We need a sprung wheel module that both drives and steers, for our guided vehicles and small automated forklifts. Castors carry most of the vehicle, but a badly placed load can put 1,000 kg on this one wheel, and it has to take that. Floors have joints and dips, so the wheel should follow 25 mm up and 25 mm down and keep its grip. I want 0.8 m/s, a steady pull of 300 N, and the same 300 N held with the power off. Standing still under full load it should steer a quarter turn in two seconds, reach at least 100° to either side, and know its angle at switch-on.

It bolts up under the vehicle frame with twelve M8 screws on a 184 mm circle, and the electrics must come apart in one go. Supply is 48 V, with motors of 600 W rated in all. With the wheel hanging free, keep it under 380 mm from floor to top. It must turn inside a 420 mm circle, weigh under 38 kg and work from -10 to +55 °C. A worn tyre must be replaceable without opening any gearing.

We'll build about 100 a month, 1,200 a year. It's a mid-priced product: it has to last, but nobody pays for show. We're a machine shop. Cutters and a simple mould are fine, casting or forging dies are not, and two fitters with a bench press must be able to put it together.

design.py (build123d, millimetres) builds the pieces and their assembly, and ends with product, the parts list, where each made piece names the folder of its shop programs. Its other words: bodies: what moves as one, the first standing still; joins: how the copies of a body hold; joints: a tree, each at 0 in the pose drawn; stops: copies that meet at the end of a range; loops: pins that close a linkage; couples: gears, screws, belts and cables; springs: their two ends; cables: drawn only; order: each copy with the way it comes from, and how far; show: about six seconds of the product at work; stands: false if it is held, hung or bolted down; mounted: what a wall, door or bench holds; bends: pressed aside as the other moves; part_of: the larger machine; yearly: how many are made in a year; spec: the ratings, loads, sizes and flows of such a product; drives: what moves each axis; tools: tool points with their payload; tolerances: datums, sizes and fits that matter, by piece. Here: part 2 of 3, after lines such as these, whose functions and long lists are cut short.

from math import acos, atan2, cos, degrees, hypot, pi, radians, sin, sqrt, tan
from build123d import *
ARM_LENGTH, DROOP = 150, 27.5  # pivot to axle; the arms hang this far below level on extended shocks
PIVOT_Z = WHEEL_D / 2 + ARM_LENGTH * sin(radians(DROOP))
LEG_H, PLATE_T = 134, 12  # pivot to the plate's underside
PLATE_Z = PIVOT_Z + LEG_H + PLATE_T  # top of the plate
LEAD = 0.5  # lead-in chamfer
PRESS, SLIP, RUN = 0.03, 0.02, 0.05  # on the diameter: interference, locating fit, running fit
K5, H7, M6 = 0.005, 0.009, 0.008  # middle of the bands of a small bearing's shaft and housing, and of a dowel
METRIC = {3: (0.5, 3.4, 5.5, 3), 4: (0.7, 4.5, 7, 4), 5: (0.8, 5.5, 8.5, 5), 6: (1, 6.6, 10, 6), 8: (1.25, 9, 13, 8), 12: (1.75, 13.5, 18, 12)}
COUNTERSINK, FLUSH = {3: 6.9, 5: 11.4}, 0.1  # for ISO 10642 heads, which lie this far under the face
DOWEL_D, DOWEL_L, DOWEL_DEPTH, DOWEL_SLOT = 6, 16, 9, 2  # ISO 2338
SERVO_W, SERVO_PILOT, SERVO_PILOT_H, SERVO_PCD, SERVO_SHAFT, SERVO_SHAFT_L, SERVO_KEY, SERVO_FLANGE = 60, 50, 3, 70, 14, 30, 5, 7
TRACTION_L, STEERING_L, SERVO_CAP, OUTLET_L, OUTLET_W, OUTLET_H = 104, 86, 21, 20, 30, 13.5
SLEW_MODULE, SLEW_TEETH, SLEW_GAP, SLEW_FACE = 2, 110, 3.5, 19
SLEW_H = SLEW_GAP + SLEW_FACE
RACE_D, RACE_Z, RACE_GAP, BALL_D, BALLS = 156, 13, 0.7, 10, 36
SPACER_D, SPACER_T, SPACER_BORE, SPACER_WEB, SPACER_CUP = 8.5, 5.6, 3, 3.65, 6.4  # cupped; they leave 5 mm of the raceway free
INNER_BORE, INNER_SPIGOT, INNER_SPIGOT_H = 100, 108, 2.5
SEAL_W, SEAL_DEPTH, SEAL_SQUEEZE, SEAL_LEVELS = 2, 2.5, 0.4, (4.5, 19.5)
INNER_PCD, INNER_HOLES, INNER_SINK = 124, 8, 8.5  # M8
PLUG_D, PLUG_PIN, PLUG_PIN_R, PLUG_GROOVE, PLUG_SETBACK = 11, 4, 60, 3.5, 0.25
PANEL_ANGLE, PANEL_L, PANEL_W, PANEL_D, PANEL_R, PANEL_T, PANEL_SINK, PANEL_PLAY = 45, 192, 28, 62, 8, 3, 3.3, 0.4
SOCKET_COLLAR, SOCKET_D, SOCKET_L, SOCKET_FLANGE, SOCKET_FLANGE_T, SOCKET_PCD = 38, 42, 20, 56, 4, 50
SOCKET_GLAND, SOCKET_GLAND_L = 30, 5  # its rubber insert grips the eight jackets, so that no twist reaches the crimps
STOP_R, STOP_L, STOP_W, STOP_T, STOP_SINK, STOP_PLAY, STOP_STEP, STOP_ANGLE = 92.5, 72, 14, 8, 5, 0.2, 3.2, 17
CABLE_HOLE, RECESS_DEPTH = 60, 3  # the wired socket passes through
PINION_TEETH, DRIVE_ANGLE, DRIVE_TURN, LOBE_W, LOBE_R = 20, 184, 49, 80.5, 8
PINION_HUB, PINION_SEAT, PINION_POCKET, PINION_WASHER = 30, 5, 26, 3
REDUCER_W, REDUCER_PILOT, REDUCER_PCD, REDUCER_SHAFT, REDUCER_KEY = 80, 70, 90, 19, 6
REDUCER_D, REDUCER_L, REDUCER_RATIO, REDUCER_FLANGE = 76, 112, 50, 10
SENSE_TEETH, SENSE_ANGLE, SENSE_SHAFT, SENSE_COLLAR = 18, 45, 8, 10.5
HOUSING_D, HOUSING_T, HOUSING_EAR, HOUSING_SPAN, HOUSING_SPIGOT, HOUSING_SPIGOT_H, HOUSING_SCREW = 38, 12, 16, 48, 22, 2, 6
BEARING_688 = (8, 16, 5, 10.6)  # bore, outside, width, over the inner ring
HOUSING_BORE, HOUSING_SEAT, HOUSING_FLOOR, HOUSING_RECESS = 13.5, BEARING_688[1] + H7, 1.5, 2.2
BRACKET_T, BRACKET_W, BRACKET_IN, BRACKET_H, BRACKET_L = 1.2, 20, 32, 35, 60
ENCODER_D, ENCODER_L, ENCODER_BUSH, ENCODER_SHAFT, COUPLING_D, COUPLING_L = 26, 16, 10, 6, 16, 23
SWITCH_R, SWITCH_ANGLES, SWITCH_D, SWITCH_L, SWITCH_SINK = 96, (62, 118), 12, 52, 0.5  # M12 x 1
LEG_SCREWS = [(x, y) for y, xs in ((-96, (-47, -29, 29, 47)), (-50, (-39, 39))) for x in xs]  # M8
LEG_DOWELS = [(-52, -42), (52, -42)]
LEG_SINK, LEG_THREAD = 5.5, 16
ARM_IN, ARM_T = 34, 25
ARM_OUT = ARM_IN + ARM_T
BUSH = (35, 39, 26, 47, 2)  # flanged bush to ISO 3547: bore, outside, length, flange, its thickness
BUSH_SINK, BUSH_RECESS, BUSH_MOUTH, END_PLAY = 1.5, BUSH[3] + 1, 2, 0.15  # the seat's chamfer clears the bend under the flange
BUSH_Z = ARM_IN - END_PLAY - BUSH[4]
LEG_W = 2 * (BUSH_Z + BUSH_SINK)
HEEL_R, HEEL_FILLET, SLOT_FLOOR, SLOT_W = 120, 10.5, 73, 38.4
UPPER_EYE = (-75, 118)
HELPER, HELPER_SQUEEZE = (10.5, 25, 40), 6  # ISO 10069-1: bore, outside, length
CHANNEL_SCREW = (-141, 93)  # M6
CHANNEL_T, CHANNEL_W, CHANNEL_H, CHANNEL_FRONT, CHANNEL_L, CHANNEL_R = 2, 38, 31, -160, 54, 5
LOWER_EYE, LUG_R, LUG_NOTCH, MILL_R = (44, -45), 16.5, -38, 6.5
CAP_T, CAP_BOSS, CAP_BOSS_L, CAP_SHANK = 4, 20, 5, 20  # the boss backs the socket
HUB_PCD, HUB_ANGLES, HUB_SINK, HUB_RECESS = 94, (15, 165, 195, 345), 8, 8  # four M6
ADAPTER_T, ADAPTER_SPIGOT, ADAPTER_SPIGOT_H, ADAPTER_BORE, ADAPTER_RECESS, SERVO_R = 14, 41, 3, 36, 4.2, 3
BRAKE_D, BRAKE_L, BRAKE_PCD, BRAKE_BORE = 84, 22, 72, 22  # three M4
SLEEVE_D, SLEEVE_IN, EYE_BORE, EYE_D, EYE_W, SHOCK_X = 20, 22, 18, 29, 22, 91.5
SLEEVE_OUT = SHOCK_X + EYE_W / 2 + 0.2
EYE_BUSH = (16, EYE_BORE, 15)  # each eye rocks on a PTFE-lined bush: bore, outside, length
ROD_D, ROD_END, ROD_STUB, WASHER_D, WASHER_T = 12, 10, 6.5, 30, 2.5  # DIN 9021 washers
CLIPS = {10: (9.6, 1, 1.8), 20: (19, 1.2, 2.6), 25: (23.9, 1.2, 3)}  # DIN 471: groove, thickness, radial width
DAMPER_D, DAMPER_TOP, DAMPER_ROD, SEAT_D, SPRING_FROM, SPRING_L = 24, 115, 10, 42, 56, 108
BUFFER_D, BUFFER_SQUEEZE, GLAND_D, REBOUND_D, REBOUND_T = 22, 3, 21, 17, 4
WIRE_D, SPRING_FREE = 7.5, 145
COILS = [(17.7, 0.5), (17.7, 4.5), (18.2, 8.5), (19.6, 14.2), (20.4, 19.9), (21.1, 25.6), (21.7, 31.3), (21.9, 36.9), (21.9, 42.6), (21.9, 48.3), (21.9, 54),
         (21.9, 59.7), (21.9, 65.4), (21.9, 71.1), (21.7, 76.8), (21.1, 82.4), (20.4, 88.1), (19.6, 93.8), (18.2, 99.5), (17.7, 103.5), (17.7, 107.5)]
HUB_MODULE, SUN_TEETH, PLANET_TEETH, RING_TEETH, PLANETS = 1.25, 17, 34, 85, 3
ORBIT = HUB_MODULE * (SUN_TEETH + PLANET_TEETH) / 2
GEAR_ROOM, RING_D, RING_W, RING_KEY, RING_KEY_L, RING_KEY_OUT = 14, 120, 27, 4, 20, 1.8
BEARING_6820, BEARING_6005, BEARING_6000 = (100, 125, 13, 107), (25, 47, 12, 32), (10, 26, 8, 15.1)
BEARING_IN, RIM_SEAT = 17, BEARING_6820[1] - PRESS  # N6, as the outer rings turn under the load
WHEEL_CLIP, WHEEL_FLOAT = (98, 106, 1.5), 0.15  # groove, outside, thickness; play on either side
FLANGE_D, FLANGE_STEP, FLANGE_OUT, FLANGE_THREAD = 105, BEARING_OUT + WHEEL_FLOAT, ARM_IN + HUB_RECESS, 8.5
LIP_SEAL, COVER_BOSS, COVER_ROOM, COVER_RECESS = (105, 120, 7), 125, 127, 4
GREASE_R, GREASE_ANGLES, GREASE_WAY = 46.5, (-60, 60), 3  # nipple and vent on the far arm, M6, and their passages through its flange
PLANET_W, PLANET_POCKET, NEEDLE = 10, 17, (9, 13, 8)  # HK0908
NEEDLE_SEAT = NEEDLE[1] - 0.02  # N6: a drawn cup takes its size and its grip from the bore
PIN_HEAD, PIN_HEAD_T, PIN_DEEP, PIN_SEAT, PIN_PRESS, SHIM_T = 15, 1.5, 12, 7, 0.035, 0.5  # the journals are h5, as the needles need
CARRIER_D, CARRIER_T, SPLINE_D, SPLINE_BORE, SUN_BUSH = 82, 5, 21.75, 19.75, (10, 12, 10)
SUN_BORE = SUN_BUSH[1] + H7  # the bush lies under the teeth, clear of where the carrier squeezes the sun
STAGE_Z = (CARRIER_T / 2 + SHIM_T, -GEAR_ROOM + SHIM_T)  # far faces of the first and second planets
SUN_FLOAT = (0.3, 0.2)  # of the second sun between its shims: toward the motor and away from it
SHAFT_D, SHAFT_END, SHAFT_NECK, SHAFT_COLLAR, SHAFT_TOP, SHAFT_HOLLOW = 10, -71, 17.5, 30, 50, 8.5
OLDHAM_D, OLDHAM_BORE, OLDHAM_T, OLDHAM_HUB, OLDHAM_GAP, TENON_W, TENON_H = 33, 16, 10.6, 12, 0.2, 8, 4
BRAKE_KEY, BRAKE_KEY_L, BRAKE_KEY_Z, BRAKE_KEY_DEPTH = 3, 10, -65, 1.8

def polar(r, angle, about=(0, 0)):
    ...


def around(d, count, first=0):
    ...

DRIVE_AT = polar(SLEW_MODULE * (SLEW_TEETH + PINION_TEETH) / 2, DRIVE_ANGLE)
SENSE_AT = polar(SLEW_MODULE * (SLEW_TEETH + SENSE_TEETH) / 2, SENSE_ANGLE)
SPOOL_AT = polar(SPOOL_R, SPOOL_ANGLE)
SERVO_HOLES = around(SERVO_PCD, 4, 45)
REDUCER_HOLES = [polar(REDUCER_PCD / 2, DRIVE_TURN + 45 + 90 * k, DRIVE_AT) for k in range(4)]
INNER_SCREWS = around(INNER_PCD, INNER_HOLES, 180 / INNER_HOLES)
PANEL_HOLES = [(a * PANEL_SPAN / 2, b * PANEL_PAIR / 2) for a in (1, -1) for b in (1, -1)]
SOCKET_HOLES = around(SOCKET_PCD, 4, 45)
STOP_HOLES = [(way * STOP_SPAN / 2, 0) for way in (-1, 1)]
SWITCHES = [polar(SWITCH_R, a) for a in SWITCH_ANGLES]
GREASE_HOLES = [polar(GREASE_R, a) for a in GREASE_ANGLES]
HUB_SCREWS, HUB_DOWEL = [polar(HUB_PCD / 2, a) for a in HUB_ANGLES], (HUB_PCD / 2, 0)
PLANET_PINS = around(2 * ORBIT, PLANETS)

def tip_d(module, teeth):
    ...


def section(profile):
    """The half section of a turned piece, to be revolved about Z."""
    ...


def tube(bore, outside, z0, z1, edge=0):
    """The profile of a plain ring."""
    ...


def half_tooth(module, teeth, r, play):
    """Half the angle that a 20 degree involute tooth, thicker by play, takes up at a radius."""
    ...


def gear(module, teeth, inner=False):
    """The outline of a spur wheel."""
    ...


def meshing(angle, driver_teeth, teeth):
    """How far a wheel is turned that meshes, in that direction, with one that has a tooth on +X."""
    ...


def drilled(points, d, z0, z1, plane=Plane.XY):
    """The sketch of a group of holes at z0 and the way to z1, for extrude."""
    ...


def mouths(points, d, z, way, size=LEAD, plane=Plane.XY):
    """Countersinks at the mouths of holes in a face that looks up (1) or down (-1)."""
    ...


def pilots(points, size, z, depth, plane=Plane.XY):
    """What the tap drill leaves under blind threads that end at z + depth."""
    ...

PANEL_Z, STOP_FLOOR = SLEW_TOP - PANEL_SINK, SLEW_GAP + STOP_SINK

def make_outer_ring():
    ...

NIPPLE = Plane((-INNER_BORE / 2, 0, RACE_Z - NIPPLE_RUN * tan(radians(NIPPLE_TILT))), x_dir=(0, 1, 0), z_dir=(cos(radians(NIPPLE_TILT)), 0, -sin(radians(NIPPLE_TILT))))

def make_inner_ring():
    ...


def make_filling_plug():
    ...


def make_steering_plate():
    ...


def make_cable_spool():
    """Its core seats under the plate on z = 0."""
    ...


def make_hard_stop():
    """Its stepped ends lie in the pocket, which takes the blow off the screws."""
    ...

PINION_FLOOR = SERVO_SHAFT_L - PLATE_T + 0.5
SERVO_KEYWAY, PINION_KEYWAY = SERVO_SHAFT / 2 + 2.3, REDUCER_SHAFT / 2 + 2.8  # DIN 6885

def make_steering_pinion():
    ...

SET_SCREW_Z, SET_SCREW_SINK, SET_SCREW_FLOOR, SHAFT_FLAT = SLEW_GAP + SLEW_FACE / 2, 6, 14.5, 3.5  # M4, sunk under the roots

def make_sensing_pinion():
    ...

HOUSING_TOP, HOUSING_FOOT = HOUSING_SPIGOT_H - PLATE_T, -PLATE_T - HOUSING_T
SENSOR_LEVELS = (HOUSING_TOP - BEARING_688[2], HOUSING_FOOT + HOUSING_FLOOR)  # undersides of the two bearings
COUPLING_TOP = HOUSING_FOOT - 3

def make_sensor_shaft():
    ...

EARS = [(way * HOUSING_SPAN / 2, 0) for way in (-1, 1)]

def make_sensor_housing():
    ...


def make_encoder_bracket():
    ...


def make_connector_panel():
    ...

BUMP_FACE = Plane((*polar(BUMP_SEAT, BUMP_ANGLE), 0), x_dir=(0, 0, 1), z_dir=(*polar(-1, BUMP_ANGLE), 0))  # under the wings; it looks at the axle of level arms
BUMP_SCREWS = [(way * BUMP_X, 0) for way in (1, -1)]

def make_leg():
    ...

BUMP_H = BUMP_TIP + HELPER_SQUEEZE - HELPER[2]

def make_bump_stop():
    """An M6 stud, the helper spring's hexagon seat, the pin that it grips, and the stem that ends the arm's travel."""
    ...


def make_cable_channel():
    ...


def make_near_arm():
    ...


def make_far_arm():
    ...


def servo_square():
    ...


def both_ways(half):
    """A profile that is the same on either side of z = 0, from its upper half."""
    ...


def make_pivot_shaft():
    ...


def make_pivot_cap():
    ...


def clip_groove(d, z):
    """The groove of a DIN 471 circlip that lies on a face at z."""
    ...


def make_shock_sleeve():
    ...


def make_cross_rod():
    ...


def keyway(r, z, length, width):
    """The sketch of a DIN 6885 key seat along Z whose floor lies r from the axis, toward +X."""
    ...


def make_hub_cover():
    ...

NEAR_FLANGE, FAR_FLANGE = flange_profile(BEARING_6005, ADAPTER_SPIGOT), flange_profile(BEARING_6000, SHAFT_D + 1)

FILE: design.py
WHEEL_CLIP_Z = BEARING_IN - WHEEL_FLOAT - WHEEL_CLIP[2]
WHEEL_GROOVE = tube(*WHEEL_CLIP[:2], WHEEL_CLIP_Z, WHEEL_CLIP_Z + WHEEL_CLIP[2] + 0.1)


def hub_flange(profile):
    with BuildPart() as flange:
        revolve(section(profile), Axis.Z)
        revolve(section(WHEEL_GROOVE), Axis.Z, mode=Mode.SUBTRACT)
        extrude(**drilled(HUB_SCREWS, 6, FLANGE_OUT, FLANGE_OUT - FLANGE_THREAD))
        extrude(**pilots(HUB_SCREWS, 6, FLANGE_OUT, -FLANGE_THREAD))
        extrude(**drilled([HUB_DOWEL], DOWEL_D, FLANGE_OUT, FLANGE_OUT - DOWEL_DEPTH))
    return flange.part


def make_near_hub_flange():
    return hub_flange(NEAR_FLANGE)


def make_far_hub_flange():
    """It is also the fixed carrier of the second stage."""
    with BuildPart() as flange:
        add(hub_flange(FAR_FLANGE))
        extrude(**drilled(PLANET_PINS, PIN_SEAT, GEAR_ROOM, FLANGE_OUT))
        extrude(**drilled(GREASE_HOLES, GREASE_WAY, GEAR_ROOM, FLANGE_OUT))
        add(mouths(PLANET_PINS, PIN_SEAT, GEAR_ROOM, -1, 0.3), mode=Mode.SUBTRACT)
    return flange.part


SUN_TIP, COLLAR_Z = tip_d(HUB_MODULE, SUN_TEETH), FLANGE_OUT - BEARING_6005[2]
SUN_SPAN = (STAGE_Z[0] + SUN_FLOAT[0], STAGE_Z[0] + PLANET_W)
SUN_JOURNAL, JOURNAL_FROM = SHAFT_D - RUN, BEARING_6000[2] + 2 - FLANGE_OUT  # past the tail bearing's seat the shaft leaves the sun's bush its play
INPUT_SHAFT = [(0, SHAFT_END), (SHAFT_D - 0.01, SHAFT_END, LEAD), (SHAFT_D - 0.01, JOURNAL_FROM), (SUN_JOURNAL, JOURNAL_FROM), (SUN_JOURNAL, SUN_SPAN[0]),
               (SUN_TIP, SUN_SPAN[0], 0.3), (SUN_TIP, SUN_SPAN[1]), (SHAFT_NECK, SUN_SPAN[1]),
               (SHAFT_NECK, COLLAR_Z - 2), (SHAFT_COLLAR, COLLAR_Z - 2), (SHAFT_COLLAR, COLLAR_Z), (BEARING_6005[0] + 0.01, COLLAR_Z), (BEARING_6005[0] + 0.01, FLANGE_OUT),
               (BEARING_6005[0] - 0.2, FLANGE_OUT), (BEARING_6005[0] - 0.2, SHAFT_TOP, LEAD), (OLDHAM_BORE, SHAFT_TOP, LEAD), (OLDHAM_BORE, SHAFT_TOP - SHAFT_HOLLOW), (0, SHAFT_TOP - SHAFT_HOLLOW)]


def tooth_gaps(module, teeth, z):
    """The sketch of what a hob takes from a blank."""
    with BuildSketch(Plane.XY.offset(z), mode=Mode.PRIVATE) as gaps:
        Circle(tip_d(module, teeth) / 2 + module)
        add(gear(module, teeth), mode=Mode.SUBTRACT)
    return gaps.sketch


def make_input_shaft():
    with BuildPart() as shaft:
        revolve(section(INPUT_SHAFT), Axis.Z)
        extrude(tooth_gaps(HUB_MODULE, SUN_TEETH, SUN_SPAN[0]), PLANET_W, dir=(0, 0, 1), mode=Mode.SUBTRACT)
        revolve(section(clip_groove(BEARING_6005[0], FLANGE_OUT)), Axis.Z, mode=Mode.SUBTRACT)
        with Locations(*[(way * (TENON_W + SHAFT_COLLAR) / 2, 0, SHAFT_TOP) for way in (1, -1)]):  # tenon for the coupling
            Box(SHAFT_COLLAR, SHAFT_COLLAR, 2 * TENON_H, mode=Mode.SUBTRACT)
        extrude(keyway(SHAFT_D / 2 - BRAKE_KEY_DEPTH, BRAKE_KEY_Z, BRAKE_KEY_L, BRAKE_KEY), BRAKE_KEY, mode=Mode.SUBTRACT)
    return shaft.part


SUN_FOOT = STAGE_Z[1] + SUN_FLOAT[1]
SECOND_SUN = [(SUN_BORE, SUN_FOOT, 0.3), (SUN_TIP, SUN_FOOT, 0.3), (SUN_TIP, -CARRIER_T / 2), (SPLINE_D + PRESS, -CARRIER_T / 2),
              (SPLINE_D + PRESS, CARRIER_T / 2, 0.3), (SUN_BORE, CARRIER_T / 2, 0.3)]


def make_second_sun():
    with BuildPart() as sun:
        revolve(section(SECOND_SUN), Axis.Z)
        extrude(gear(HUB_MODULE, SUN_TEETH), GEAR_ROOM, both=True, mode=Mode.INTERSECT)
    return sun.part


def spline_outline(steps=4):
    """The carrier's spline: the second sun's teeth, shortened; it is pressed onto their tips, up to their full height."""
    radii = [(SPLINE_BORE + (SPLINE_D - SPLINE_BORE) * k / steps) / 2 for k in range(steps + 1)]
    flank = [(r, half_tooth(HUB_MODULE, SUN_TEETH, r, 0)) for r in radii]
    flank.append((SPLINE_D / 2, flank[-1][1] / 3))
    return [polar(r, k * 360 / SUN_TEETH + way * a) for k in range(SUN_TEETH) for way in (-1, 1) for r, a in flank[::-way]]


CARRIER = tube(SPLINE_BORE, CARRIER_D, -CARRIER_T / 2, CARRIER_T / 2, LEAD)


def make_planet_carrier():
    with BuildPart() as carrier:
        revolve(section(CARRIER), Axis.Z)
        with BuildSketch():
            Polygon(*spline_outline(), align=None)
        extrude(amount=CARRIER_T, both=True, mode=Mode.SUBTRACT)
        extrude(**drilled(PLANET_PINS, PIN_SEAT, -CARRIER_T, CARRIER_T))
    return carrier.part


PLANET = [(NEEDLE_SEAT, 0, 0.3), (tip_d(HUB_MODULE, PLANET_TEETH), 0, 0.3), (tip_d(HUB_MODULE, PLANET_TEETH), PLANET_W, 0.3), (PLANET_POCKET, PLANET_W), (PLANET_POCKET, NEEDLE[2]), (NEEDLE_SEAT, NEEDLE[2], 0.3)]


def make_planet():
    with BuildPart() as planet:
        revolve(section(PLANET), Axis.Z)
        extrude(gear(HUB_MODULE, PLANET_TEETH), PLANET_W, dir=(0, 0, 1), mode=Mode.INTERSECT)
    return planet.part


def pin_profile(depth):
    """A planet's pin whose shank is pressed so deep into its carrier, up to its shoulder; z = 0 at the planet's far face."""
    head, foot, shank = NEEDLE[2] + END_PLAY, -SHIM_T - depth, PIN_SEAT + PIN_PRESS
    return [(0, foot), (shank, foot, LEAD), (shank, -SHIM_T), (NEEDLE[0], -SHIM_T), (NEEDLE[0], head), (PIN_HEAD, head), (PIN_HEAD, head + PIN_HEAD_T, 0.3), (0, head + PIN_HEAD_T)]


FIRST_PIN, SECOND_PIN = pin_profile(CARRIER_T - 0.2), pin_profile(PIN_DEEP)


def turned(profile):
    with BuildPart() as piece:
        revolve(section(profile), Axis.Z)
    return piece.part


def make_first_planet_pin():
    return turned(FIRST_PIN)


def make_second_planet_pin():
    return turned(SECOND_PIN)


# ================================================================ bought pieces
def hexagon(across, z):
    with BuildSketch(Plane.XY.offset(z), mode=Mode.PRIVATE) as sketch:
        RegularPolygon(across / 2, 6, major_radius=False)
    return sketch.sketch


def socket_screw(size, length, head, key, top, depth):
    with BuildPart() as screw:
        revolve(section([(0, -length), (size, -length, min(0.12 * size, 0.6)), *head, (0, top)]), Axis.Z)
        extrude(hexagon(key, top), -depth, mode=Mode.SUBTRACT)
    return screw.part


def make_cap_screw(size, length, low=False):
    d, h = METRIC[size][2], 5 if low else METRIC[size][3]
    return socket_screw(size, length, [(size, 0), (d, 0), (d, h, 0.08 * size)], {4: 3, 5: 4, 6: 5, 8: 5 if low else 6}[size], h, 0.55 * h)


def make_button_screw(size, length):
    d, h = 1.75 * size, 0.55 * size
    return socket_screw(size, length, [(size, 0), (d, 0), (d, 0.15 * h), (0.9 * d, 0.4 * h), (0.68 * d, 0.78 * h), (0.42 * d, h)], size / 2 + 0.5, h, 0.6 * h)


def make_countersunk_screw(size, length):
    return socket_screw(size, length, [(size, -0.62 * size), (2.24 * size, 0)], (size + 1) / 2, 0, 0.44 * size)


def make_set_screw(size, length):
    return socket_screw(size, length, [(size, 0)], size / 2, 0, 0.39 * length)


def make_nut(size, across, height):
    with BuildPart() as nut:
        revolve(section([(size, 0), (across, 0), (1.2 * across, 0.08 * across), (1.2 * across, height - 0.08 * across), (across, height), (size, height)]), Axis.Z)
        extrude(hexagon(across, 0), height, mode=Mode.INTERSECT)
    return nut.part


def make_dowel(d, length):
    return turned(tube(0, d + M6, 0, length, 0.1 * d))


def make_washer(bore, outside, thickness):
    return turned(tube(bore, outside, 0, thickness))


def make_circlip(d):
    groove, t, wide = CLIPS[d]
    lugs = [polar(groove / 2 + 0.8 * wide, way * degrees(1.05 * wide / (groove / 2 + 0.8 * wide))) for way in (1, -1)]
    with BuildPart() as clip:
        with BuildSketch():
            with Locations((-wide / 5, 0)):
                Circle(groove / 2 + 0.8 * wide)
            with Locations(*lugs):
                Circle(0.9 * wide)
                Circle(0.38 * wide, mode=Mode.SUBTRACT)
            Circle(groove / 2, mode=Mode.SUBTRACT)
            Rectangle(d, 0.5 * wide, align=(Align.MIN, Align.CENTER), mode=Mode.SUBTRACT)
        extrude(amount=t)
    return clip.part


def make_wheel_clip():
    with BuildPart() as clip:
        revolve(section(tube(*WHEEL_CLIP[:2], 0, WHEEL_CLIP[2])), Axis.Z, 354)
    return clip.part


def make_inner_race(bearing):
    return turned([(bearing[0], 0, 0.3), (bearing[3], 0), (bearing[3], bearing[2]), (bearing[0], bearing[2], 0.3)])


def make_outer_race(bearing):
    """With the balls and both seals."""
    bore, d, w, inner = bearing
    lip = d - 0.8 * (inner - bore)
    return turned([(inner + 0.1, 0.3), (lip, 0.3), (lip, 0), (d, 0, 0.3), (d, w, 0.3), (lip, w), (lip, w - 0.3), (inner + 0.1, w - 0.3)])


def make_ball():
    with BuildPart() as ball:
        Sphere(BALL_D / 2)
    return ball.part


def make_ball_spacer():
    return turned(both_ways([(SPACER_D, SPACER_T / 2), (SPACER_CUP, SPACER_T / 2), (SPACER_BORE, SPACER_WEB / 2)]))


def make_slewing_seal():
    d, lip = RACE_D - RACE_GAP, RACE_D + RACE_GAP + 2 * SEAL_SQUEEZE
    return turned([(d - 2 * SEAL_DEPTH, 0), (d, 0), (lip, 0.7), (lip, 1.3), (d - 0.6, 1.3), (d - 0.6, SEAL_W), (d - 2 * SEAL_DEPTH, SEAL_W)])


def make_lip_seal():
    bore, d, w = LIP_SEAL
    return turned([(bore - 0.8, 1), (bore + 3, 0.5), (bore + 4, w - 1.5), (d - 3, w - 1.5), (d - 3, 0), (d + 0.04, 0, 0.4), (d + 0.04, w), (bore + 1, w), (bore + 1, 2.5), (bore - 0.8, 1.6)])


def make_o_ring():
    """47 x 1.5; the motor's pilot squeezes it to 1.2."""
    with BuildPart() as ring:
        Torus(24.25, 0.75)
    return ring.part


def make_grease_nipple():
    """Its head looks along +Y, up to the grease gun."""
    with BuildPart() as nipple:
        revolve(section([(2, -5.5), (6, -5.5, LEAD), (6, 0), (2, 0)]), Axis.Z)
        Box(9, 9, 12.5, align=(Align.CENTER, Align.CENTER, Align.MIN))
        head = section([(0, 4), (6, 4), (4.5, 7), (4.5, 9), (6.5, 10.5), (5, 13.3), (0, 13.3)])
        revolve(Pos(0, 0, 8.5) * Rot(-90, 0, 0) * head, Axis((0, 0, 8.5), (0, 1, 0)))
    return nipple.part


def make_hub_fitting(height, mouth):
    """The hub's cup nipple, or its vent: an M6 shank under a hexagon of 7."""
    with BuildPart() as fitting:
        revolve(section([(0, -5.5), (6, -5.5, LEAD), (6, 0), (0, 0)]), Axis.Z)
        extrude(hexagon(7, 0), height)
        revolve(section([(0, -5.5), (2, -5.5), (2, height - 1.5), (mouth, height), (0, height)]), Axis.Z, mode=Mode.SUBTRACT)
    return fitting.part


def make_pivot_bush():
    bore, d, length, flange, t = BUSH
    return turned([(bore, t - length), (d + PRESS, t - length, LEAD), (d + PRESS, 0), (flange, 0), (flange, t), (bore, t, LEAD)])


def make_eye_bush():
    bore, d, length = EYE_BUSH
    return turned(tube(bore, d + PRESS, -length / 2, length / 2, LEAD))


def make_key(width, length):
    with BuildPart() as key:
        extrude(keyway(0, 0, length - 0.1, width), width)
    return key.part


def pan_head(d):
    """A cross-recessed head that stands on z = 0."""
    with BuildPart(mode=Mode.PRIVATE) as head:
        revolve(section([(0, 0), (d, 0), (d, 0.25 * d), (0.8 * d, 0.4 * d), (0.4 * d, 0.46 * d), (0, 0.46 * d)]), Axis.Z)
        with Locations(*[Pos(0, 0, 0.5 * d) * Rot(0, 0, a) for a in (0, 90)]):
            Box(0.15 * d, 0.6 * d, 0.6 * d, mode=Mode.SUBTRACT)
    return head.part


def make_servo(length):
    """The housing of a 60 mm servo motor: flange on z = 0, shaft toward -z, cable outlet on +Y."""
    cap, half, scoop = length - SERVO_CAP, SERVO_W / 2, 19
    with BuildPart() as servo:
        extrude(servo_square(), SERVO_FLANGE)
        with BuildSketch() as frame:
            Rectangle(SERVO_W, SERVO_W)
            with PolarLocations((scoop + 20) * sqrt(2), 4, 45, rotate=False):
                RectangleRounded(40, 40, 5, mode=Mode.SUBTRACT)
            chamfer([v for v in frame.vertices() if max(abs(v.X), abs(v.Y)) > half - 0.1], 0.8)
        extrude(amount=length)
        chamfer(servo.faces().sort_by(Axis.Z)[-1].edges(), 0.5)
        with BuildSketch(Plane.XY.offset(cap)):  # seam of the encoder cap
            Rectangle(2 * SERVO_W, 2 * SERVO_W)
            Rectangle(SERVO_W - 0.8, SERVO_W - 0.8, mode=Mode.SUBTRACT)
        extrude(amount=0.6, mode=Mode.SUBTRACT)
        with Locations((0, half, length - 0.5)):
            Box(OUTLET_W, OUTLET_H, OUTLET_L, align=(Align.CENTER, Align.MIN, Align.MAX))
        chamfer(servo.edges().filter_by(Axis.Z).group_by(Axis.Y)[-1], 2)
        for way in (1, -1):  # screws of the outlet
            seat = Pos(way * 12, half + OUTLET_H - 3.5, length - 11) * Rot(-90, 0, 0)
            with Locations(seat):
                Cylinder(4.6, 4, align=(Align.CENTER, Align.CENTER, Align.MIN), mode=Mode.SUBTRACT)
            add(seat * pan_head(7.5))
        for a in (1, -1):  # screws of the cap
            for b in (1, -1):
                with BuildSketch(Plane.XY.offset(length)):
                    with Locations((a * (22.3 + 10), b * (11.3 + 10))):
                        RectangleRounded(20, 20, 4.2)
                extrude(amount=-7, mode=Mode.SUBTRACT)
                add(Pos(a * 26.5, b * 15.5, length - 7) * pan_head(5.6))
        add(mouths([(0, 0)], 1, length, 1, 1.2), mode=Mode.SUBTRACT)  # dimple of the cap
        revolve(section([(0, -SERVO_PILOT_H), (SERVO_PILOT - SLIP, -SERVO_PILOT_H, 0.3), (SERVO_PILOT - SLIP, 0), (0, 0)]), Axis.Z)
        extrude(**drilled(SERVO_HOLES, METRIC[5][1], 0, SERVO_FLANGE))
        revolve(section(rotor_profile(length, RUN)), Axis.Z, mode=Mode.SUBTRACT)
    return servo.part


def rotor_profile(length, play=0):
    shaft, back = SERVO_SHAFT - SLIP + 2 * play, length - SERVO_CAP
    return [(0, -SERVO_SHAFT_L), (shaft, -SERVO_SHAFT_L, LEAD), (shaft, 14 - play), (30 + 10 * play, 14 - play), (30 + 10 * play, back - 14 + play), (10 + play, back - 14 + play), (10 + play, back + 8 + play), (0, back + 8 + play)]


def make_rotor(length):
    with BuildPart() as rotor:
        revolve(section(rotor_profile(length)), Axis.Z)
        extrude(keyway(4, -10, 12, SERVO_KEY - SLIP), SERVO_KEY)
    return rotor.part


OLDHAM_Z = SHAFT_TOP - TENON_H + OLDHAM_GAP
OLDHAM_SCREW, OLDHAM_SEAT = (-11.5, OLDHAM_HUB / 2), 3  # M4 across the hub's slit: x and z of its axis, y of its head


def make_oldham_disc():
    with BuildPart() as disc:
        revolve(section(tube(OLDHAM_BORE, OLDHAM_D, 0, OLDHAM_T)), Axis.Z)
        with Locations(Pos(0, 0, 0), Pos(0, 0, OLDHAM_T) * Rot(0, 0, 90)):
            Box(TENON_W, 2 * OLDHAM_D, 2 * TENON_H, mode=Mode.SUBTRACT)
    return disc.part


def make_oldham_hub():
    """Its tenon points down from z = 0."""
    screw, outward = [OLDHAM_SCREW], (Align.CENTER, Align.CENTER, Align.MAX)
    with BuildPart() as hub:
        revolve(section(tube(SERVO_SHAFT, OLDHAM_D, -TENON_H, OLDHAM_HUB, 0.3)), Axis.Z)
        with Locations(*[(way * (TENON_W + OLDHAM_D) / 2, 0, 0) for way in (1, -1)]):
            Box(OLDHAM_D, OLDHAM_D, TENON_H, align=outward, mode=Mode.SUBTRACT)
        Box(SERVO_KEYWAY, SERVO_KEY, 2 * OLDHAM_HUB, align=(Align.MIN, Align.CENTER, Align.CENTER), mode=Mode.SUBTRACT)
        Box(OLDHAM_D, 1, 2 * OLDHAM_HUB, align=(Align.MAX, Align.CENTER, Align.CENTER), mode=Mode.SUBTRACT)
        extrude(**drilled(screw, 4, 0, OLDHAM_D, Plane.XZ))
        extrude(**drilled(screw, METRIC[4][1], 0, -OLDHAM_D, Plane.XZ))
        extrude(**drilled(screw, 7.5, -OLDHAM_SEAT, -OLDHAM_D, Plane.XZ))
    return hub.part


def make_rating_plate():
    with BuildPart() as label:
        with BuildSketch():
            RectangleRounded(59, 33, 3)
        extrude(amount=0.3)
    return label.part


def reducer_output(play=0):
    return [(0, -30 - play), (12.4 - play, -30 - play), (12.4 - play, -40 - play), (56 + 2 * play, -40 - play), (56 + 2 * play, -24 + play), (25 + play, -24 + play), (25 + play, PINION_SEAT),
            (REDUCER_SHAFT - SLIP, PINION_SEAT), (REDUCER_SHAFT - SLIP, SERVO_SHAFT_L, LEAD), (0, SERVO_SHAFT_L)]


def reducer_input(play=0):
    foot = -REDUCER_L + SERVO_PILOT_H + 2
    return [(0, -30.2 + 4 * play), (12 + 8 * play, -30.2 + 4 * play), (12 + 8 * play, -40.2 + 4 * play), (20 + play, -40.2 + 4 * play), (20 + play, -52 + play), (28 + play, -52 + play), (28 + play, foot - play), (0, foot - play)]


def make_reducer():
    """The housing of an 80 mm planetary reducer with an adapter for a 60 mm motor: output face on z = 0."""
    back = 26 - REDUCER_L
    with BuildPart() as reducer:
        with BuildSketch():
            RectangleRounded(REDUCER_W, REDUCER_W, LOBE_R)
        extrude(amount=-REDUCER_FLANGE)
        revolve(section([(0, back), (REDUCER_D, back, 1), (REDUCER_D, 0), (REDUCER_PILOT - SLIP, 0), (REDUCER_PILOT - SLIP, SERVO_PILOT_H, 0.3), (0, SERVO_PILOT_H)]), Axis.Z)
        with BuildSketch(Plane.XY.offset(back)):
            RectangleRounded(SERVO_W, SERVO_W, 7)
        extrude(amount=-REDUCER_L - back)
        extrude(**drilled(around(REDUCER_PCD, 4, 45), METRIC[6][1], 0, -REDUCER_FLANGE))
        extrude(**drilled(SERVO_HOLES, 5, -REDUCER_L, 12 - REDUCER_L))
        extrude(**drilled([(0, 0)], SERVO_PILOT, -REDUCER_L, SERVO_PILOT_H + 1 - REDUCER_L))
        extrude(**drilled([(0, 0)], 20, -REDUCER_L, -40))
        extrude(**drilled([(0, 0)], 14, -40, -29))
        for profile in (reducer_output(RUN), reducer_input(RUN)):
            revolve(section(profile), Axis.Z, mode=Mode.SUBTRACT)
    return reducer.part


def make_reducer_output():
    with BuildPart() as shaft:
        revolve(section(reducer_output()), Axis.Z)
        extrude(keyway(6, 17.5, 22, REDUCER_KEY - SLIP), REDUCER_KEY)
        extrude(**drilled([(0, 0)], 6, SERVO_SHAFT_L, SERVO_SHAFT_L - 16))
    return shaft.part


def make_reducer_input():
    with BuildPart() as hub:
        revolve(section(reducer_input()), Axis.Z)
        extrude(**drilled([(0, 0)], SERVO_SHAFT, -REDUCER_L, SERVO_SHAFT_L + 1 - REDUCER_L))
        with Locations((0, 0, -REDUCER_L)):
            Box(SERVO_KEYWAY, SERVO_KEY, SERVO_SHAFT_L, align=(Align.MIN, Align.CENTER, Align.MIN), mode=Mode.SUBTRACT)
    return hub.part


def brake_disc(play=0):
    return [(SHAFT_D, 1 - play), (20 + 2 * play, 1 - play), (20 + 2 * play, 4 - play), (60 + 10 * play, 4 - play), (60 + 10 * play, 9 + play), (20 + 2 * play, 9 + play), (20 + 2 * play, 12), (SHAFT_D, 12)]


def make_brake():
    """Friction plate, armature and magnet; mounting face on z = 0."""
    with BuildPart() as brake:
        revolve(section([(20.1, 0), (BRAKE_D, 0), (BRAKE_D, 4), (BRAKE_D - 2, 4), (BRAKE_D - 2, 9), (BRAKE_D, 9), (BRAKE_D, BRAKE_L, 1), (20.1, BRAKE_L)]), Axis.Z)
        revolve(section(brake_disc(RUN)), Axis.Z, mode=Mode.SUBTRACT)
        extrude(**drilled(around(BRAKE_PCD, 3), METRIC[4][1], 0, BRAKE_L))
        extrude(**drilled(around(BRAKE_PCD, 3), 8, BRAKE_L - 4.5, BRAKE_L))
    return brake.part


def make_brake_disc():
    with BuildPart() as disc:
        revolve(section(brake_disc()), Axis.Z)
        Box(SHAFT_D / 2 + 1.4, BRAKE_KEY, 2 * BRAKE_L, align=(Align.MIN, Align.CENTER, Align.CENTER), mode=Mode.SUBTRACT)
    return disc.part


LOWER_AT = polar(hypot(*LOWER_EYE), degrees(atan2(LOWER_EYE[1], LOWER_EYE[0])) - DROOP, (-ARM_LENGTH, PIVOT_Z))  # y, z
UPPER_AT = (UPPER_EYE[0], PIVOT_Z + UPPER_EYE[1])
SHOCK_L = hypot(UPPER_AT[0] - LOWER_AT[0], UPPER_AT[1] - LOWER_AT[1])
STROKE = SHOCK_L - hypot(UPPER_EYE[0] + ARM_LENGTH - LOWER_EYE[0], UPPER_EYE[1] - LOWER_EYE[1])
SPRING_TO, GLAND_Z = SPRING_FROM + SPRING_L, DAMPER_TOP - 14
PISTON_Z = GLAND_Z - REBOUND_T


def shock_eye(z):
    """The section of an eye about X, z above the lower one."""
    return Plane.YZ.shift_origin((0, 0, z)) * section([(0, -EYE_W / 2), (EYE_D, -EYE_W / 2, 0.8), (EYE_D, EYE_W / 2, 0.8), (0, EYE_W / 2)])


def make_damper_body():
    """Shock parts have the lower eye on the origin and the upper one on +Z."""
    with BuildPart() as body:
        revolve(section([(0, 10), (13, 10), (13, 15), (20, 17.5), (DAMPER_D, 22), (DAMPER_D, SPRING_FROM - 2.5), (SEAT_D - 2, SPRING_FROM - 2.5, 0.8), (SEAT_D - 2, SPRING_FROM), (27, SPRING_FROM),
                         (27, SPRING_FROM + 11, 1), (DAMPER_D, SPRING_FROM + 11), (DAMPER_D, DAMPER_TOP - 4), (GLAND_D, DAMPER_TOP - 4), (GLAND_D, GLAND_Z),
                         (20 + RUN, GLAND_Z), (20 + RUN, 30), (0, 30)]), Axis.Z)
        revolve(shock_eye(0), Axis.X)
        extrude(**drilled([(0, 0)], EYE_BORE, -EYE_W, EYE_W, Plane.YZ))
    return body.part


def make_damper_gland():
    """Rod guide and seal; a buffer meets it at either end of the stroke."""
    return turned([(DAMPER_ROD + RUN, GLAND_Z), (GLAND_D, GLAND_Z), (GLAND_D, DAMPER_TOP - 4), (DAMPER_D, DAMPER_TOP - 4, 0.3), (DAMPER_D, DAMPER_TOP, 1.5), (DAMPER_ROD + RUN, DAMPER_TOP)])


def make_damper_rod():
    return turned([(0, PISTON_Z - 12), (20, PISTON_Z - 12), (20, PISTON_Z), (DAMPER_ROD, PISTON_Z), (DAMPER_ROD, SPRING_TO + 10), (0, SPRING_TO + 10)])

def make_shock_head():
    """Upper eye and spring seat, screwed onto the damper's rod."""
    with BuildPart() as head:
        revolve(section([(0, SPRING_TO - 4), (27, SPRING_TO - 4, 1), (27, SPRING_TO), (SEAT_D + 1, SPRING_TO, 0.4), (SEAT_D + 1, SPRING_TO + 2.2), (SEAT_D - 3, SPRING_TO + 3.8),
                         (17, SPRING_TO + 4.5), (17, SHOCK_L - 9), (0, SHOCK_L - 9)]), Axis.Z)
        revolve(shock_eye(SHOCK_L), Axis((0, 0, SHOCK_L), (1, 0, 0)))
        extrude(**drilled([(0, SHOCK_L)], EYE_BORE, -EYE_W, EYE_W, Plane.YZ))
        extrude(**drilled([(0, 0)], DAMPER_ROD, SPRING_TO - 4, SPRING_TO + 12))
    return head.part


def make_shock_spring():
    steps = 4
    points = [(*polar(r0 + (r1 - r0) * k / steps, 180 * (half + k / steps)), z0 + (z1 - z0) * k / steps)
              for half, ((r0, z0), (r1, z1)) in enumerate(zip(COILS, COILS[1:])) for k in range(steps)] + [(COILS[-1][0], 0, COILS[-1][1])]
    helix, halves = Edge.make_spline([Vector(p) for p in points]), len(COILS) - 1
    path = Wire([helix.trim(k / halves, (k + 1) / halves) for k in range(halves)])
    with BuildPart() as spring:
        with BuildSketch(Plane(path @ 0, z_dir=path % 0)):
            Circle(WIRE_D / 2)
        sweep(path=path, is_frenet=True)
        split(bisect_by=Plane.XY)  # ground ends
        split(bisect_by=Plane.XY.offset(SPRING_L), keep=Keep.BOTTOM)
    return spring.part


def make_bump_buffer():
    foot, bore = DAMPER_TOP + STROKE - BUFFER_SQUEEZE, DAMPER_ROD - 0.3
    return turned([(bore, foot), (BUFFER_D - 5, foot), (BUFFER_D, foot + 8), (BUFFER_D, SPRING_TO - 4), (bore, SPRING_TO - 4)])


ENCODER_Z = HOUSING_FOOT - BRACKET_H
ENCODER_PLUG, ENCODER_TIE = (-7, -BRACKET_W / 2 - 4.6), (-4, -BRACKET_W / 2 - 11.7, ENCODER_Z + 19)  # the tie holds the lead to the plug


def encoder_shaft(play=0):
    return [(0, -12 - play), (16 + play, -12 - play), (16 + play, -8 + play), (ENCODER_SHAFT + play, -8 + play), (ENCODER_SHAFT + play, 17), (0, 17)]


def make_encoder():
    with BuildPart() as encoder:
        revolve(section([(0, -ENCODER_L), (ENCODER_D, -ENCODER_L, 1), (ENCODER_D, 0, LEAD), (ENCODER_BUSH, 0), (ENCODER_BUSH, 7.5), (0, 7.5)]), Axis.Z)
        revolve(section(encoder_shaft(RUN)), Axis.Z, mode=Mode.SUBTRACT)
        with BuildSketch(Plane.XY.offset(-8)):  # plug of its lead
            with Locations(ENCODER_PLUG):
                RectangleRounded(10, 9, 2)
        extrude(amount=BRACKET_H + 5)
        with BuildSketch():  # lug under the bracket
            with Locations((-15, 0)):
                RectangleRounded(12, BRACKET_W - 2, 4)
        extrude(amount=-0.8)
    return encoder.part


COUPLING_SCREWS = ((3.5, ENCODER_SHAFT / 2), (COUPLING_L - 3.5, SENSE_SHAFT / 2))  # height and tip of its M3 set screws


def make_coupling():
    middle = COUPLING_L / 2
    with BuildPart() as coupling:
        revolve(section([(ENCODER_SHAFT, 0), (COUPLING_D, 0, 0.3), (COUPLING_D, COUPLING_L, 0.3), (SENSE_SHAFT + RUN, COUPLING_L), (SENSE_SHAFT + RUN, middle), (ENCODER_SHAFT, middle)]), Axis.Z)
        extrude(**drilled([(0, z) for z, _ in COUPLING_SCREWS], 3, 0, COUPLING_D, Plane.YZ))
        for k in range(4):  # flexure cuts
            with Locations(Pos(0, 0, middle - 3.3 + 2.2 * k) * Rot(0, 0, 180 * k) * Pos(-2, 0, 0)):
                Box(COUPLING_D, COUPLING_D, 0.5, align=(Align.MIN, Align.CENTER, Align.CENTER), mode=Mode.SUBTRACT)
    return coupling.part


def make_switch():
    """Its sensing face is on z = 0."""
    return turned([(0, -SWITCH_L), (SWITCH_D - 1.5, -SWITCH_L, 1), (SWITCH_D - 1.5, 5 - SWITCH_L), (SWITCH_D, 5 - SWITCH_L), (SWITCH_D, 0, LEAD), (0, 0)])


def make_socket():
    """A keyed push-pull socket, flush with the panel, whose underside is on z = 0; the leads come to its pins from below, through its gland."""
    mouth, floor, flange, back = SOCKET_COLLAR - 4, -10, -SOCKET_FLANGE_T, SOCKET_GLAND_L - SOCKET_L
    with BuildPart() as socket:
        revolve(section([(0, -SOCKET_L), (SOCKET_GLAND, -SOCKET_L, 1), (SOCKET_GLAND, back), (SOCKET_D, back, 1), (SOCKET_D, flange),
                         (SOCKET_FLANGE, flange), (SOCKET_FLANGE, 0), (SOCKET_COLLAR, 0), (SOCKET_COLLAR, PANEL_T, LEAD),
                         (mouth, PANEL_T, LEAD), (mouth, -1), (mouth + 2, -1), (mouth + 2, -3), (mouth, -3), (mouth, floor), (0, floor)]), Axis.Z)
        with BuildSketch(Plane.XY.offset(floor)):
            with PolarLocations(7, 8):
                Circle(1.5)
            with PolarLocations(13, 24):
                Circle(0.5)
        extrude(amount=8)
        with Locations((mouth / 2, 0, floor)):
            Box(3, 3, PANEL_T - floor - 1, align=(Align.CENTER, Align.CENTER, Align.MIN))
        extrude(**drilled(SOCKET_HOLES, 3, 0, flange))
    return socket.part


TIE_T, TIE_W = 1.1, 4.5


def cable_tie(shapes, lock):
    """A tie drawn tight round circles (x, y, r), with its lock toward that angle."""
    with BuildSketch(mode=Mode.PRIVATE) as band:
        for grow, mode in ((TIE_T, Mode.ADD), (0, Mode.SUBTRACT)):
            corners = [polar(r + grow, a, (x, y)) for x, y, r in shapes for a in range(0, 360, 15)]
            Polygon(*wrapped(corners), align=None, mode=mode)
    x, y, r = shapes[0]
    with BuildPart() as tie:
        extrude(band.sketch, TIE_W / 2, both=True)
        with Locations(Pos(*polar(r + 0.4, lock, (x, y))) * Rot(0, 0, lock)):
            Box(4.5, 5.5, TIE_W + 2, align=(Align.MIN, Align.CENTER, Align.CENTER))
    return tie.part


def wrapped(points):
    """The corners that a taut string round the points touches."""
    def side(row):
        kept = []
        for p in row:
            while len(kept) > 1 and (kept[-1][0] - kept[-2][0]) * (p[1] - kept[-2][1]) - (kept[-1][1] - kept[-2][1]) * (p[0] - kept[-2][0]) < 1e-6:
                kept.pop()
            kept.append(p)
        return kept[:-1]

    row = sorted((round(x, 4), round(y, 4)) for x, y in points)
    return side(row) + side(row[::-1])


CABLE_D, CABLE_APART, LEAD_D = 6.5, 3.4, 3.5
OUTLET_Y, TIE_Z, BRAKE_LEAD_Y = SERVO_W / 2 + CABLE_D / 2 + 0.3, 41.5, -4.1
# The leads that pass the leg's slot: each one's lane over the cross rod, and its bend from the last tie into the slot
LANE, SLOT_EXIT = 7, (3, -38, 290.5)
SLOT_WAYS = {"traction power": (1, [(26, -138, 297), (11, -128, 295), (4, -103, 292)]), "traction encoder": (2, [(27, -131, 300), (14, -123, 299), (8, -109, 299)]),
             "steering power": (-1, [(-19, -137, 284), (-6, -128, 282), (0, -113, 283)]), "steering encoder": (-2, [(-24, -132, 292), (-11, -123, 293), (-6, -110, 294)]),
             "brake": (0, [(-23, -142, 290), (-5, -132, 287), (1, -104, 298)])}
# The service loop: radius and angle about the spool, the bend up to the socket, and each lead's place in the bundle (toward the spool, upward)
LOOP_TURN, RISE_R = [(54, -25), (46, 25), (39, 80), (35, 135), (32, 185), (31, 235)], 30
BUNDLE = {"traction power": (-4, -4), "traction encoder": (-4, 4), "steering power": (4, -4), "steering encoder": (4, 4), "brake": (0, 8),
          "near switch": (9, -5), "far switch": (9, -1), "angle encoder": (-9, 0)}
# The switches' leads cross over the bundle and take a turn of their own round the spool's core: radius, angle, and height above their place in the bundle
CORE_TURN = [(23, 90, 13), (22.5, 140, 13), (22.5, 190, 13), (22.5, 240, 13), (22.5, 290, 12), (25, 340, 8), (29, 30, 3)]


def make_motor_tie():
    corners = [(a * x, b * y, 1) for x, y in ((29.1, 17.4), (17.4, 29.1)) for a in (1, -1) for b in (-1, 1)]
    return cable_tie(corners + [(way * CABLE_APART, OUTLET_Y, CABLE_D / 2) for way in (1, -1)], -35)


def make_bundle_tie():
    return cable_tie([(way * CABLE_APART, 0, CABLE_D / 2) for way in (1, -1)], 0)


def make_far_tie():
    """Round the steering motor's pair and the brake's lead."""
    return cable_tie([*((way * CABLE_APART, 0, CABLE_D / 2) for way in (1, -1)), (0, BRAKE_LEAD_Y, 2)], 0)


def make_encoder_tie():
    return cable_tie([(*ENCODER_TIE[:2], 2.5), *((ENCODER_PLUG[0] + a * 3, ENCODER_PLUG[1] + b * 2.5, 2.02) for a in (1, -1) for b in (1, -1))], -100)


def make_neck_tie():
    return cable_tie([(0, 0, 8.6)], 0)


def make_switch_tie():
    return cable_tie([(0, 0, SWITCH_D / 2 + 0.06), (0, -(SWITCH_D + LEAD_D) / 2, LEAD_D / 2)], 0)


# ================================================================ places
PLATE = Pos(0, 0, PLATE_Z)
SIDEWAYS = Plane.YZ.location  # z along the axle
LEG = Pos(0, 0, PIVOT_Z) * SIDEWAYS
ARM = LEG * Pos(-ARM_LENGTH, 0) * Rot(0, 0, -DROOP)
HUB = ARM * Pos(ARM_LENGTH, 0)
FLIP = Rot(180, 0, 0)
SIDES = (Location(), FLIP)  # near, far
DRIVE = PLATE * Pos(*DRIVE_AT) * Rot(0, 0, DRIVE_TURN)
DRIVE_SHAFT = PLATE * Pos(*DRIVE_AT) * Rot(0, 0, meshing(DRIVE_ANGLE, SLEW_TEETH, PINION_TEETH))
DRIVE_INPUT = DRIVE * Pos(0, 0, -PLATE_T) * Rot(0, 0, -90)  # the motor's outlet looks away from the brake
STEERING_MOTOR = DRIVE_INPUT * Pos(0, 0, -REDUCER_L) * FLIP
PANEL = PLATE * Rot(0, 0, PANEL_ANGLE) * Pos(0, 0, PANEL_Z)
STOPS = (PLATE * Pos(0, STOP_R, -STOP_SINK), PLATE * Pos(0, -STOP_R, STOP_FLOOR) * FLIP)
BUMPS = [LEG * BUMP_FACE.location * Pos(*p) for p in BUMP_SCREWS]
SENSOR = PLATE * Pos(*SENSE_AT) * Rot(0, 0, SENSE_ANGLE)
SENSOR_AXIS = PLATE * Pos(*SENSE_AT) * Rot(0, 0, meshing(SENSE_ANGLE, SLEW_TEETH, SENSE_TEETH) + 160)
COUPLING = SENSOR * Pos(0, 0, COUPLING_TOP - COUPLING_L) * Rot(0, 0, 90)
MOTOR = HUB * Pos(0, 0, ARM_OUT + ADAPTER_T)
OLDHAM = HUB * Pos(0, 0, OLDHAM_Z + OLDHAM_T + OLDHAM_GAP) * Rot(0, 0, 90)
WHEEL = HUB * Rot(0, 0, 180)  # a tooth of the internal gear meets each planet's gap
BRAKE = HUB * FLIP * Pos(0, 0, ARM_OUT)
RODS = (LEG * Pos(*UPPER_EYE), ARM * Pos(*LOWER_EYE))
SHOCK_LEAN = degrees(atan2(UPPER_AT[0] - LOWER_AT[0], UPPER_AT[1] - LOWER_AT[1]))
SHOCK_SWING = SHOCK_LEAN - degrees(atan2(UPPER_EYE[0] + ARM_LENGTH - LOWER_EYE[0], UPPER_EYE[1] - LOWER_EYE[1]))
SHOCKS = [Pos(way * SHOCK_X, *LOWER_AT) * Rot(-SHOCK_LEAN, 0, 0) for way in (1, -1)]
PLANET_ANGLES = [k * 360 / PLANETS for k in range(PLANETS)]
PLANET_PLACES = [HUB * Pos(*polar(ORBIT, a), z) * Rot(0, 0, meshing(a, SUN_TEETH, PLANET_TEETH)) for z in STAGE_Z for a in PLANET_ANGLES]
BALL_PITCH = 360 / BALLS
BALL_ANGLES = [k * BALL_PITCH for k in range(BALLS)]
SWITCH_TIES = [PLATE * Pos(*p, 12 - SWITCH_L - SWITCH_SINK) * Rot(0, 0, a) for p, a in zip(SWITCHES, (25, 90))]
# Ties on the motors' cable pairs: middle of the pair, its direction, and the way from one cable to the other
BUNDLE_TIES = [Plane(origin=(78, -15, 180), z_dir=(-0.25, -0.25, 1), x_dir=(1, -1, 0)).location, Plane(origin=(44, -133, 300), z_dir=(-1, -0.4, 0), x_dir=(0.4, -1, -0.2)).location]
FAR_TIES = [Plane(origin=(-62, -130, 289), z_dir=(1, -1, 0), x_dir=(-1, -1, -3)).location, Plane(origin=(-45, -135, 289), z_dir=(1, 0, 0), x_dir=(0, -0.6, -0.8)).location]

if __name__ == "__main__":
    sleeve, planet, cover, bush, cap = make_shock_sleeve(), make_planet(), make_hub_cover(), make_pivot_bush(), make_pivot_cap()
    first_pin, second_pin, rod, spring = make_first_planet_pin(), make_second_planet_pin(), make_cross_rod(), make_shock_spring()
    damper_body, damper_rod, gland, shock_head, buffer = make_damper_body(), make_damper_rod(), make_damper_gland(), make_shock_head(), make_bump_buffer()
    ball, spacer, slewing_seal, lip_seal, eye_bush = make_ball(), make_ball_spacer(), make_slewing_seal(), make_lip_seal(), make_eye_bush()
    main_inner, main_outer = make_inner_race(BEARING_6820), make_outer_race(BEARING_6820)
    sensor_inner, sensor_outer = make_inner_race(BEARING_688), make_outer_race(BEARING_688)
    needle = make_washer(NEEDLE[0] + 0.03, NEEDLE[1], NEEDLE[2])
    planet_shim, sun_shim = make_washer(NEEDLE[0] + 0.1, PIN_HEAD, SHIM_T), make_washer(SHAFT_D + 0.1, 16, SHIM_T)
    dowel, eye_washer, rod_clip, sleeve_clip = make_dowel(DOWEL_D, DOWEL_L), turned(tube(10.5, WASHER_D, 0, WASHER_T, LEAD)), make_circlip(ROD_END), make_circlip(SLEEVE_D)
    ring_screw, leg_screw, hub_screw, channel_screw = make_cap_screw(8, 25), make_cap_screw(8, 20, low=True), make_cap_screw(6, 16), make_cap_screw(6, 25)
    motor_screw, m5x16, reducer_screw, brake_screw = make_cap_screw(5, 35), make_cap_screw(5, 16), make_cap_screw(6, 20), make_cap_screw(4, 30)
    housing_screw, sunk_m3, sunk_m5 = make_button_screw(HOUSING_SCREW, 20), make_countersunk_screw(3, 8), make_countersunk_screw(5, 16)
    channel_nut, thin_nut, switch, hard_stop, wheel_clip = make_nut(6, 10, 5.2), make_nut(12, 18, 6), make_switch(), make_hard_stop(), make_wheel_clip()
    bundle_tie, far_tie, neck_tie, switch_tie = make_bundle_tie(), make_far_tie(), make_neck_tie(), make_switch_tie()
    rebound_buffer, helper, bump_stop = make_washer(DAMPER_ROD, REBOUND_D, REBOUND_T), make_washer(*HELPER), make_bump_stop()
    ring_z = SENSOR_LEVELS[1] + BEARING_688[2]
    assembly = Compound(children=[
        PLATE * make_outer_ring(),  # Outer ring-1
        PLATE * make_inner_ring(),  # Inner ring-1
        *[PLATE * Pos(*polar(RACE_D / 2, a), RACE_Z) * ball for a in BALL_ANGLES],  # Slewing ball
        *[PLATE * Rot(0, 0, a + BALL_PITCH / 2) * Pos(polar(RACE_D / 2, BALL_PITCH / 2)[0], 0, RACE_Z) * Rot(90, 0, 0) * spacer for a in BALL_ANGLES],  # Ball spacer
        *[PLATE * Pos(0, 0, z) * slewing_seal for z in SEAL_LEVELS],  # Slewing seal
        PLATE * Pos(INNER_BORE / 2, 0, RACE_Z) * SIDEWAYS * make_filling_plug(),  # Filling plug-1
        PLATE * Pos(PLUG_PIN_R, 0, 2) * make_dowel(PLUG_PIN, 20),  # Plug pin-1
        PLATE * NIPPLE.location * Pos(0, 0, 1.1) * make_grease_nipple(),  # Grease nipple-1
        *[PLATE * Pos(*p, SLEW_H - INNER_SINK) * ring_screw for p in INNER_SCREWS],  # Ring screw
        PLATE * make_steering_plate(),  # Steering plate-1
        *[at * hard_stop for at in STOPS],  # Hard stop
        *[at * Pos(*p, STOP_T - FLUSH) * sunk_m5 for at in STOPS for p in STOP_HOLES],  # Stop screw
        *[PLATE * Pos(*p, -SWITCH_SINK) * switch for p in SWITCHES],  # Limit switch
        *[PLATE * Pos(*p, -PLATE_T) * FLIP * thin_nut for p in SWITCHES],  # Switch nut
        PLATE * Pos(*SPOOL_AT, -PLATE_T) * make_cable_spool(),  # Cable spool-1
        PLATE * Pos(*SPOOL_AT, -RECESS_DEPTH) * reducer_screw,  # Spool screw-1
        PANEL * make_connector_panel(),  # Connector panel-1
        *[PANEL * Pos(*p, PANEL_T - FLUSH) * sunk_m3 for p in PANEL_HOLES],  # Panel screw, thread lock
        PANEL * make_socket(),  # Hybrid socket-1
        *[PANEL * Pos(*p, PANEL_T - FLUSH) * sunk_m3 for p in SOCKET_HOLES],  # Socket screw
        DRIVE * Pos(0, 0, -PLATE_T) * make_reducer(),  # Steering reducer-1
        DRIVE_SHAFT * Pos(0, 0, -PLATE_T) * make_reducer_output(),  # Reducer output shaft-1
        DRIVE_INPUT * make_reducer_input(),  # Reducer input hub-1
        *[PLATE * Pos(*p, -PLATE_T - REDUCER_FLANGE) * FLIP * reducer_screw for p in REDUCER_HOLES],  # Reducer screw
        STEERING_MOTOR * make_servo(STEERING_L),  # Steering motor-1
        STEERING_MOTOR * make_rotor(STEERING_L),  # Steering rotor-1
        *[STEERING_MOTOR * Pos(*p, SERVO_FLANGE) * m5x16 for p in SERVO_HOLES],  # Steering motor screw
        DRIVE_SHAFT * make_steering_pinion(),  # Steering pinion-1
        DRIVE_SHAFT * Pos(0, 0, PINION_FLOOR) * make_washer(METRIC[6][1], 24, PINION_WASHER),  # Pinion washer-1
        DRIVE_SHAFT * Pos(0, 0, PINION_FLOOR + PINION_WASHER) * make_button_screw(6, 16),  # Pinion screw, thread lock-1
        SENSOR * make_sensor_housing(),  # Sensor housing-1
        *[SENSOR * Pos(0, 0, z) * sensor_outer for z in SENSOR_LEVELS],  # Sensor bearing outer ring
        *[SENSOR * Pos(0, 0, z) * sensor_inner for z in SENSOR_LEVELS],  # Sensor bearing inner ring
        SENSOR * Pos(0, 0, ring_z) * make_washer(HOUSING_BORE, BEARING_688[1] - RUN, SENSOR_LEVELS[0] - ring_z),  # Distance ring-1
        SENSOR * Pos(0, 0, ring_z) * make_washer(SENSE_SHAFT + 0.1, SENSE_COLLAR, SENSOR_LEVELS[0] - ring_z),  # Inner distance ring-1
        SENSOR_AXIS * make_sensor_shaft(),  # Sensor shaft-1
        SENSOR_AXIS * make_sensing_pinion(),  # Sensing pinion-1
        SENSOR_AXIS * Pos(SHAFT_FLAT + 10, 0, SET_SCREW_Z) * SIDEWAYS * make_set_screw(4, 10),  # Pinion set screw-1
        SENSOR_AXIS * Pos(0, 0, COUPLING_TOP) * make_washer(SENSE_SHAFT + 0.1, SENSE_COLLAR, SENSOR_LEVELS[1] - COUPLING_TOP),  # Sensor spacer-1
        COUPLING * make_coupling(),  # Beam coupling-1
        *[COUPLING * Pos(tip + 4, 0, z) * SIDEWAYS * make_set_screw(3, 4) for z, tip in COUPLING_SCREWS],  # Coupling set screw
        SENSOR * Pos(0, 0, HOUSING_FOOT) * make_encoder_bracket(),  # Encoder bracket-1
        *[SENSOR * Pos(*p, HOUSING_FOOT - BRACKET_T) * FLIP * housing_screw for p in EARS],  # Housing screw
        SENSOR * Pos(0, 0, ENCODER_Z) * make_encoder(),  # Angle encoder-1
        SENSOR * Pos(0, 0, ENCODER_Z) * turned(encoder_shaft()),  # Encoder shaft-1
        SENSOR * Pos(0, 0, ENCODER_Z + BRACKET_T) * make_nut(ENCODER_BUSH, 13, 2.5),  # Encoder nut-1
        LEG * make_leg(),  # Leg-1
        *[PLATE * Pos(*p, -LEG_SINK) * leg_screw for p in LEG_SCREWS],  # Leg screw
        *[PLATE * Pos(*p, -PLATE_T - DOWEL_L / 2) * dowel for p in LEG_DOWELS],  # Leg dowel
        *[at * bump_stop for at in BUMPS],  # Bump stop
        *[at * Pos(0, 0, BUMP_H) * helper for at in BUMPS],  # Helper spring
        Pos(0, CHANNEL_FRONT, PIVOT_Z + SLOT_FLOOR) * make_cable_channel(),  # Cable channel-1
        *[LEG * Pos(*CHANNEL_SCREW) * side * Pos(0, 0, LEG_W / 2) * channel_screw for side in SIDES],  # Channel screw
        *[LEG * Pos(*CHANNEL_SCREW) * side * Pos(0, 0, CHANNEL_W / 2 - CHANNEL_T - 5.2) * channel_nut for side in SIDES],  # Channel nut
        *[ARM * side * Pos(0, 0, BUSH_Z) * bush for side in SIDES],  # Pivot bush
        ARM * make_pivot_shaft(),  # Pivot shaft-1
        *[ARM * side * Pos(0, 0, ARM_OUT - CAP_T) * cap for side in SIDES],  # Pivot cap
        ARM * Pos(0, 0, ARM_IN) * make_near_arm(),  # Near arm-1
        ARM * Pos(0, 0, -ARM_IN) * make_far_arm(),  # Far arm-1
        *[at * rod for at in RODS],  # Cross rod
        *[at * side * sleeve for at in RODS for side in SIDES],  # Shock sleeve
        *[at * side * Pos(0, 0, ARM_OUT) * Rot(0, 0, 215) * sleeve_clip for at in RODS for side in SIDES],  # Sleeve circlip
        *[at * side * Pos(0, 0, SLEEVE_OUT) * eye_washer for at in RODS for side in SIDES],  # Eye washer
        *[at * side * Pos(0, 0, SLEEVE_OUT + WASHER_T) * Rot(0, 0, 255) * rod_clip for at in RODS for side in SIDES],  # Rod circlip
        *[at * damper_body for at in SHOCKS],  # Damper body
        *[at * damper_rod for at in SHOCKS],  # Damper rod
        *[at * gland for at in SHOCKS],  # Damper gland
        *[at * shock_head for at in SHOCKS],  # Shock head
        *[at * side * Pos(0, 0, SHOCK_X) * eye_bush for at in RODS for side in SIDES],  # Eye bush
        *[at * buffer for at in SHOCKS],  # Bump buffer
        *[at * Pos(0, 0, PISTON_Z) * rebound_buffer for at in SHOCKS],  # Rebound buffer
        *[at * Pos(0, 0, SPRING_FROM) * Rot(0, 0, 45) * spring for at in SHOCKS],  # Shock spring
        HUB * make_near_hub_flange(),  # Near hub flange-1
        HUB * FLIP * make_far_hub_flange(),  # Far hub flange-1
        *[HUB * side * Pos(*p, ARM_OUT - HUB_SINK) * hub_screw for side in SIDES for p in HUB_SCREWS],  # Hub screw
        *[HUB * side * Pos(*HUB_DOWEL, FLANGE_OUT - DOWEL_L / 2) * dowel for side in SIDES],  # Hub dowel
        BRAKE * Pos(*GREASE_HOLES[1]) * make_hub_fitting(3, 5),  # Hub grease nipple-1
        BRAKE * Pos(*GREASE_HOLES[0]) * make_hub_fitting(6, 2),  # Hub vent-1
        *[HUB * side * Pos(0, 0, BEARING_IN) * main_inner for side in SIDES],  # Wheel bearing inner ring
        *[HUB * side * Pos(0, 0, BEARING_IN) * main_outer for side in SIDES],  # Wheel bearing outer ring
        *[HUB * side * Pos(0, 0, WHEEL_CLIP_Z) * wheel_clip for side in SIDES],  # Wheel retaining ring
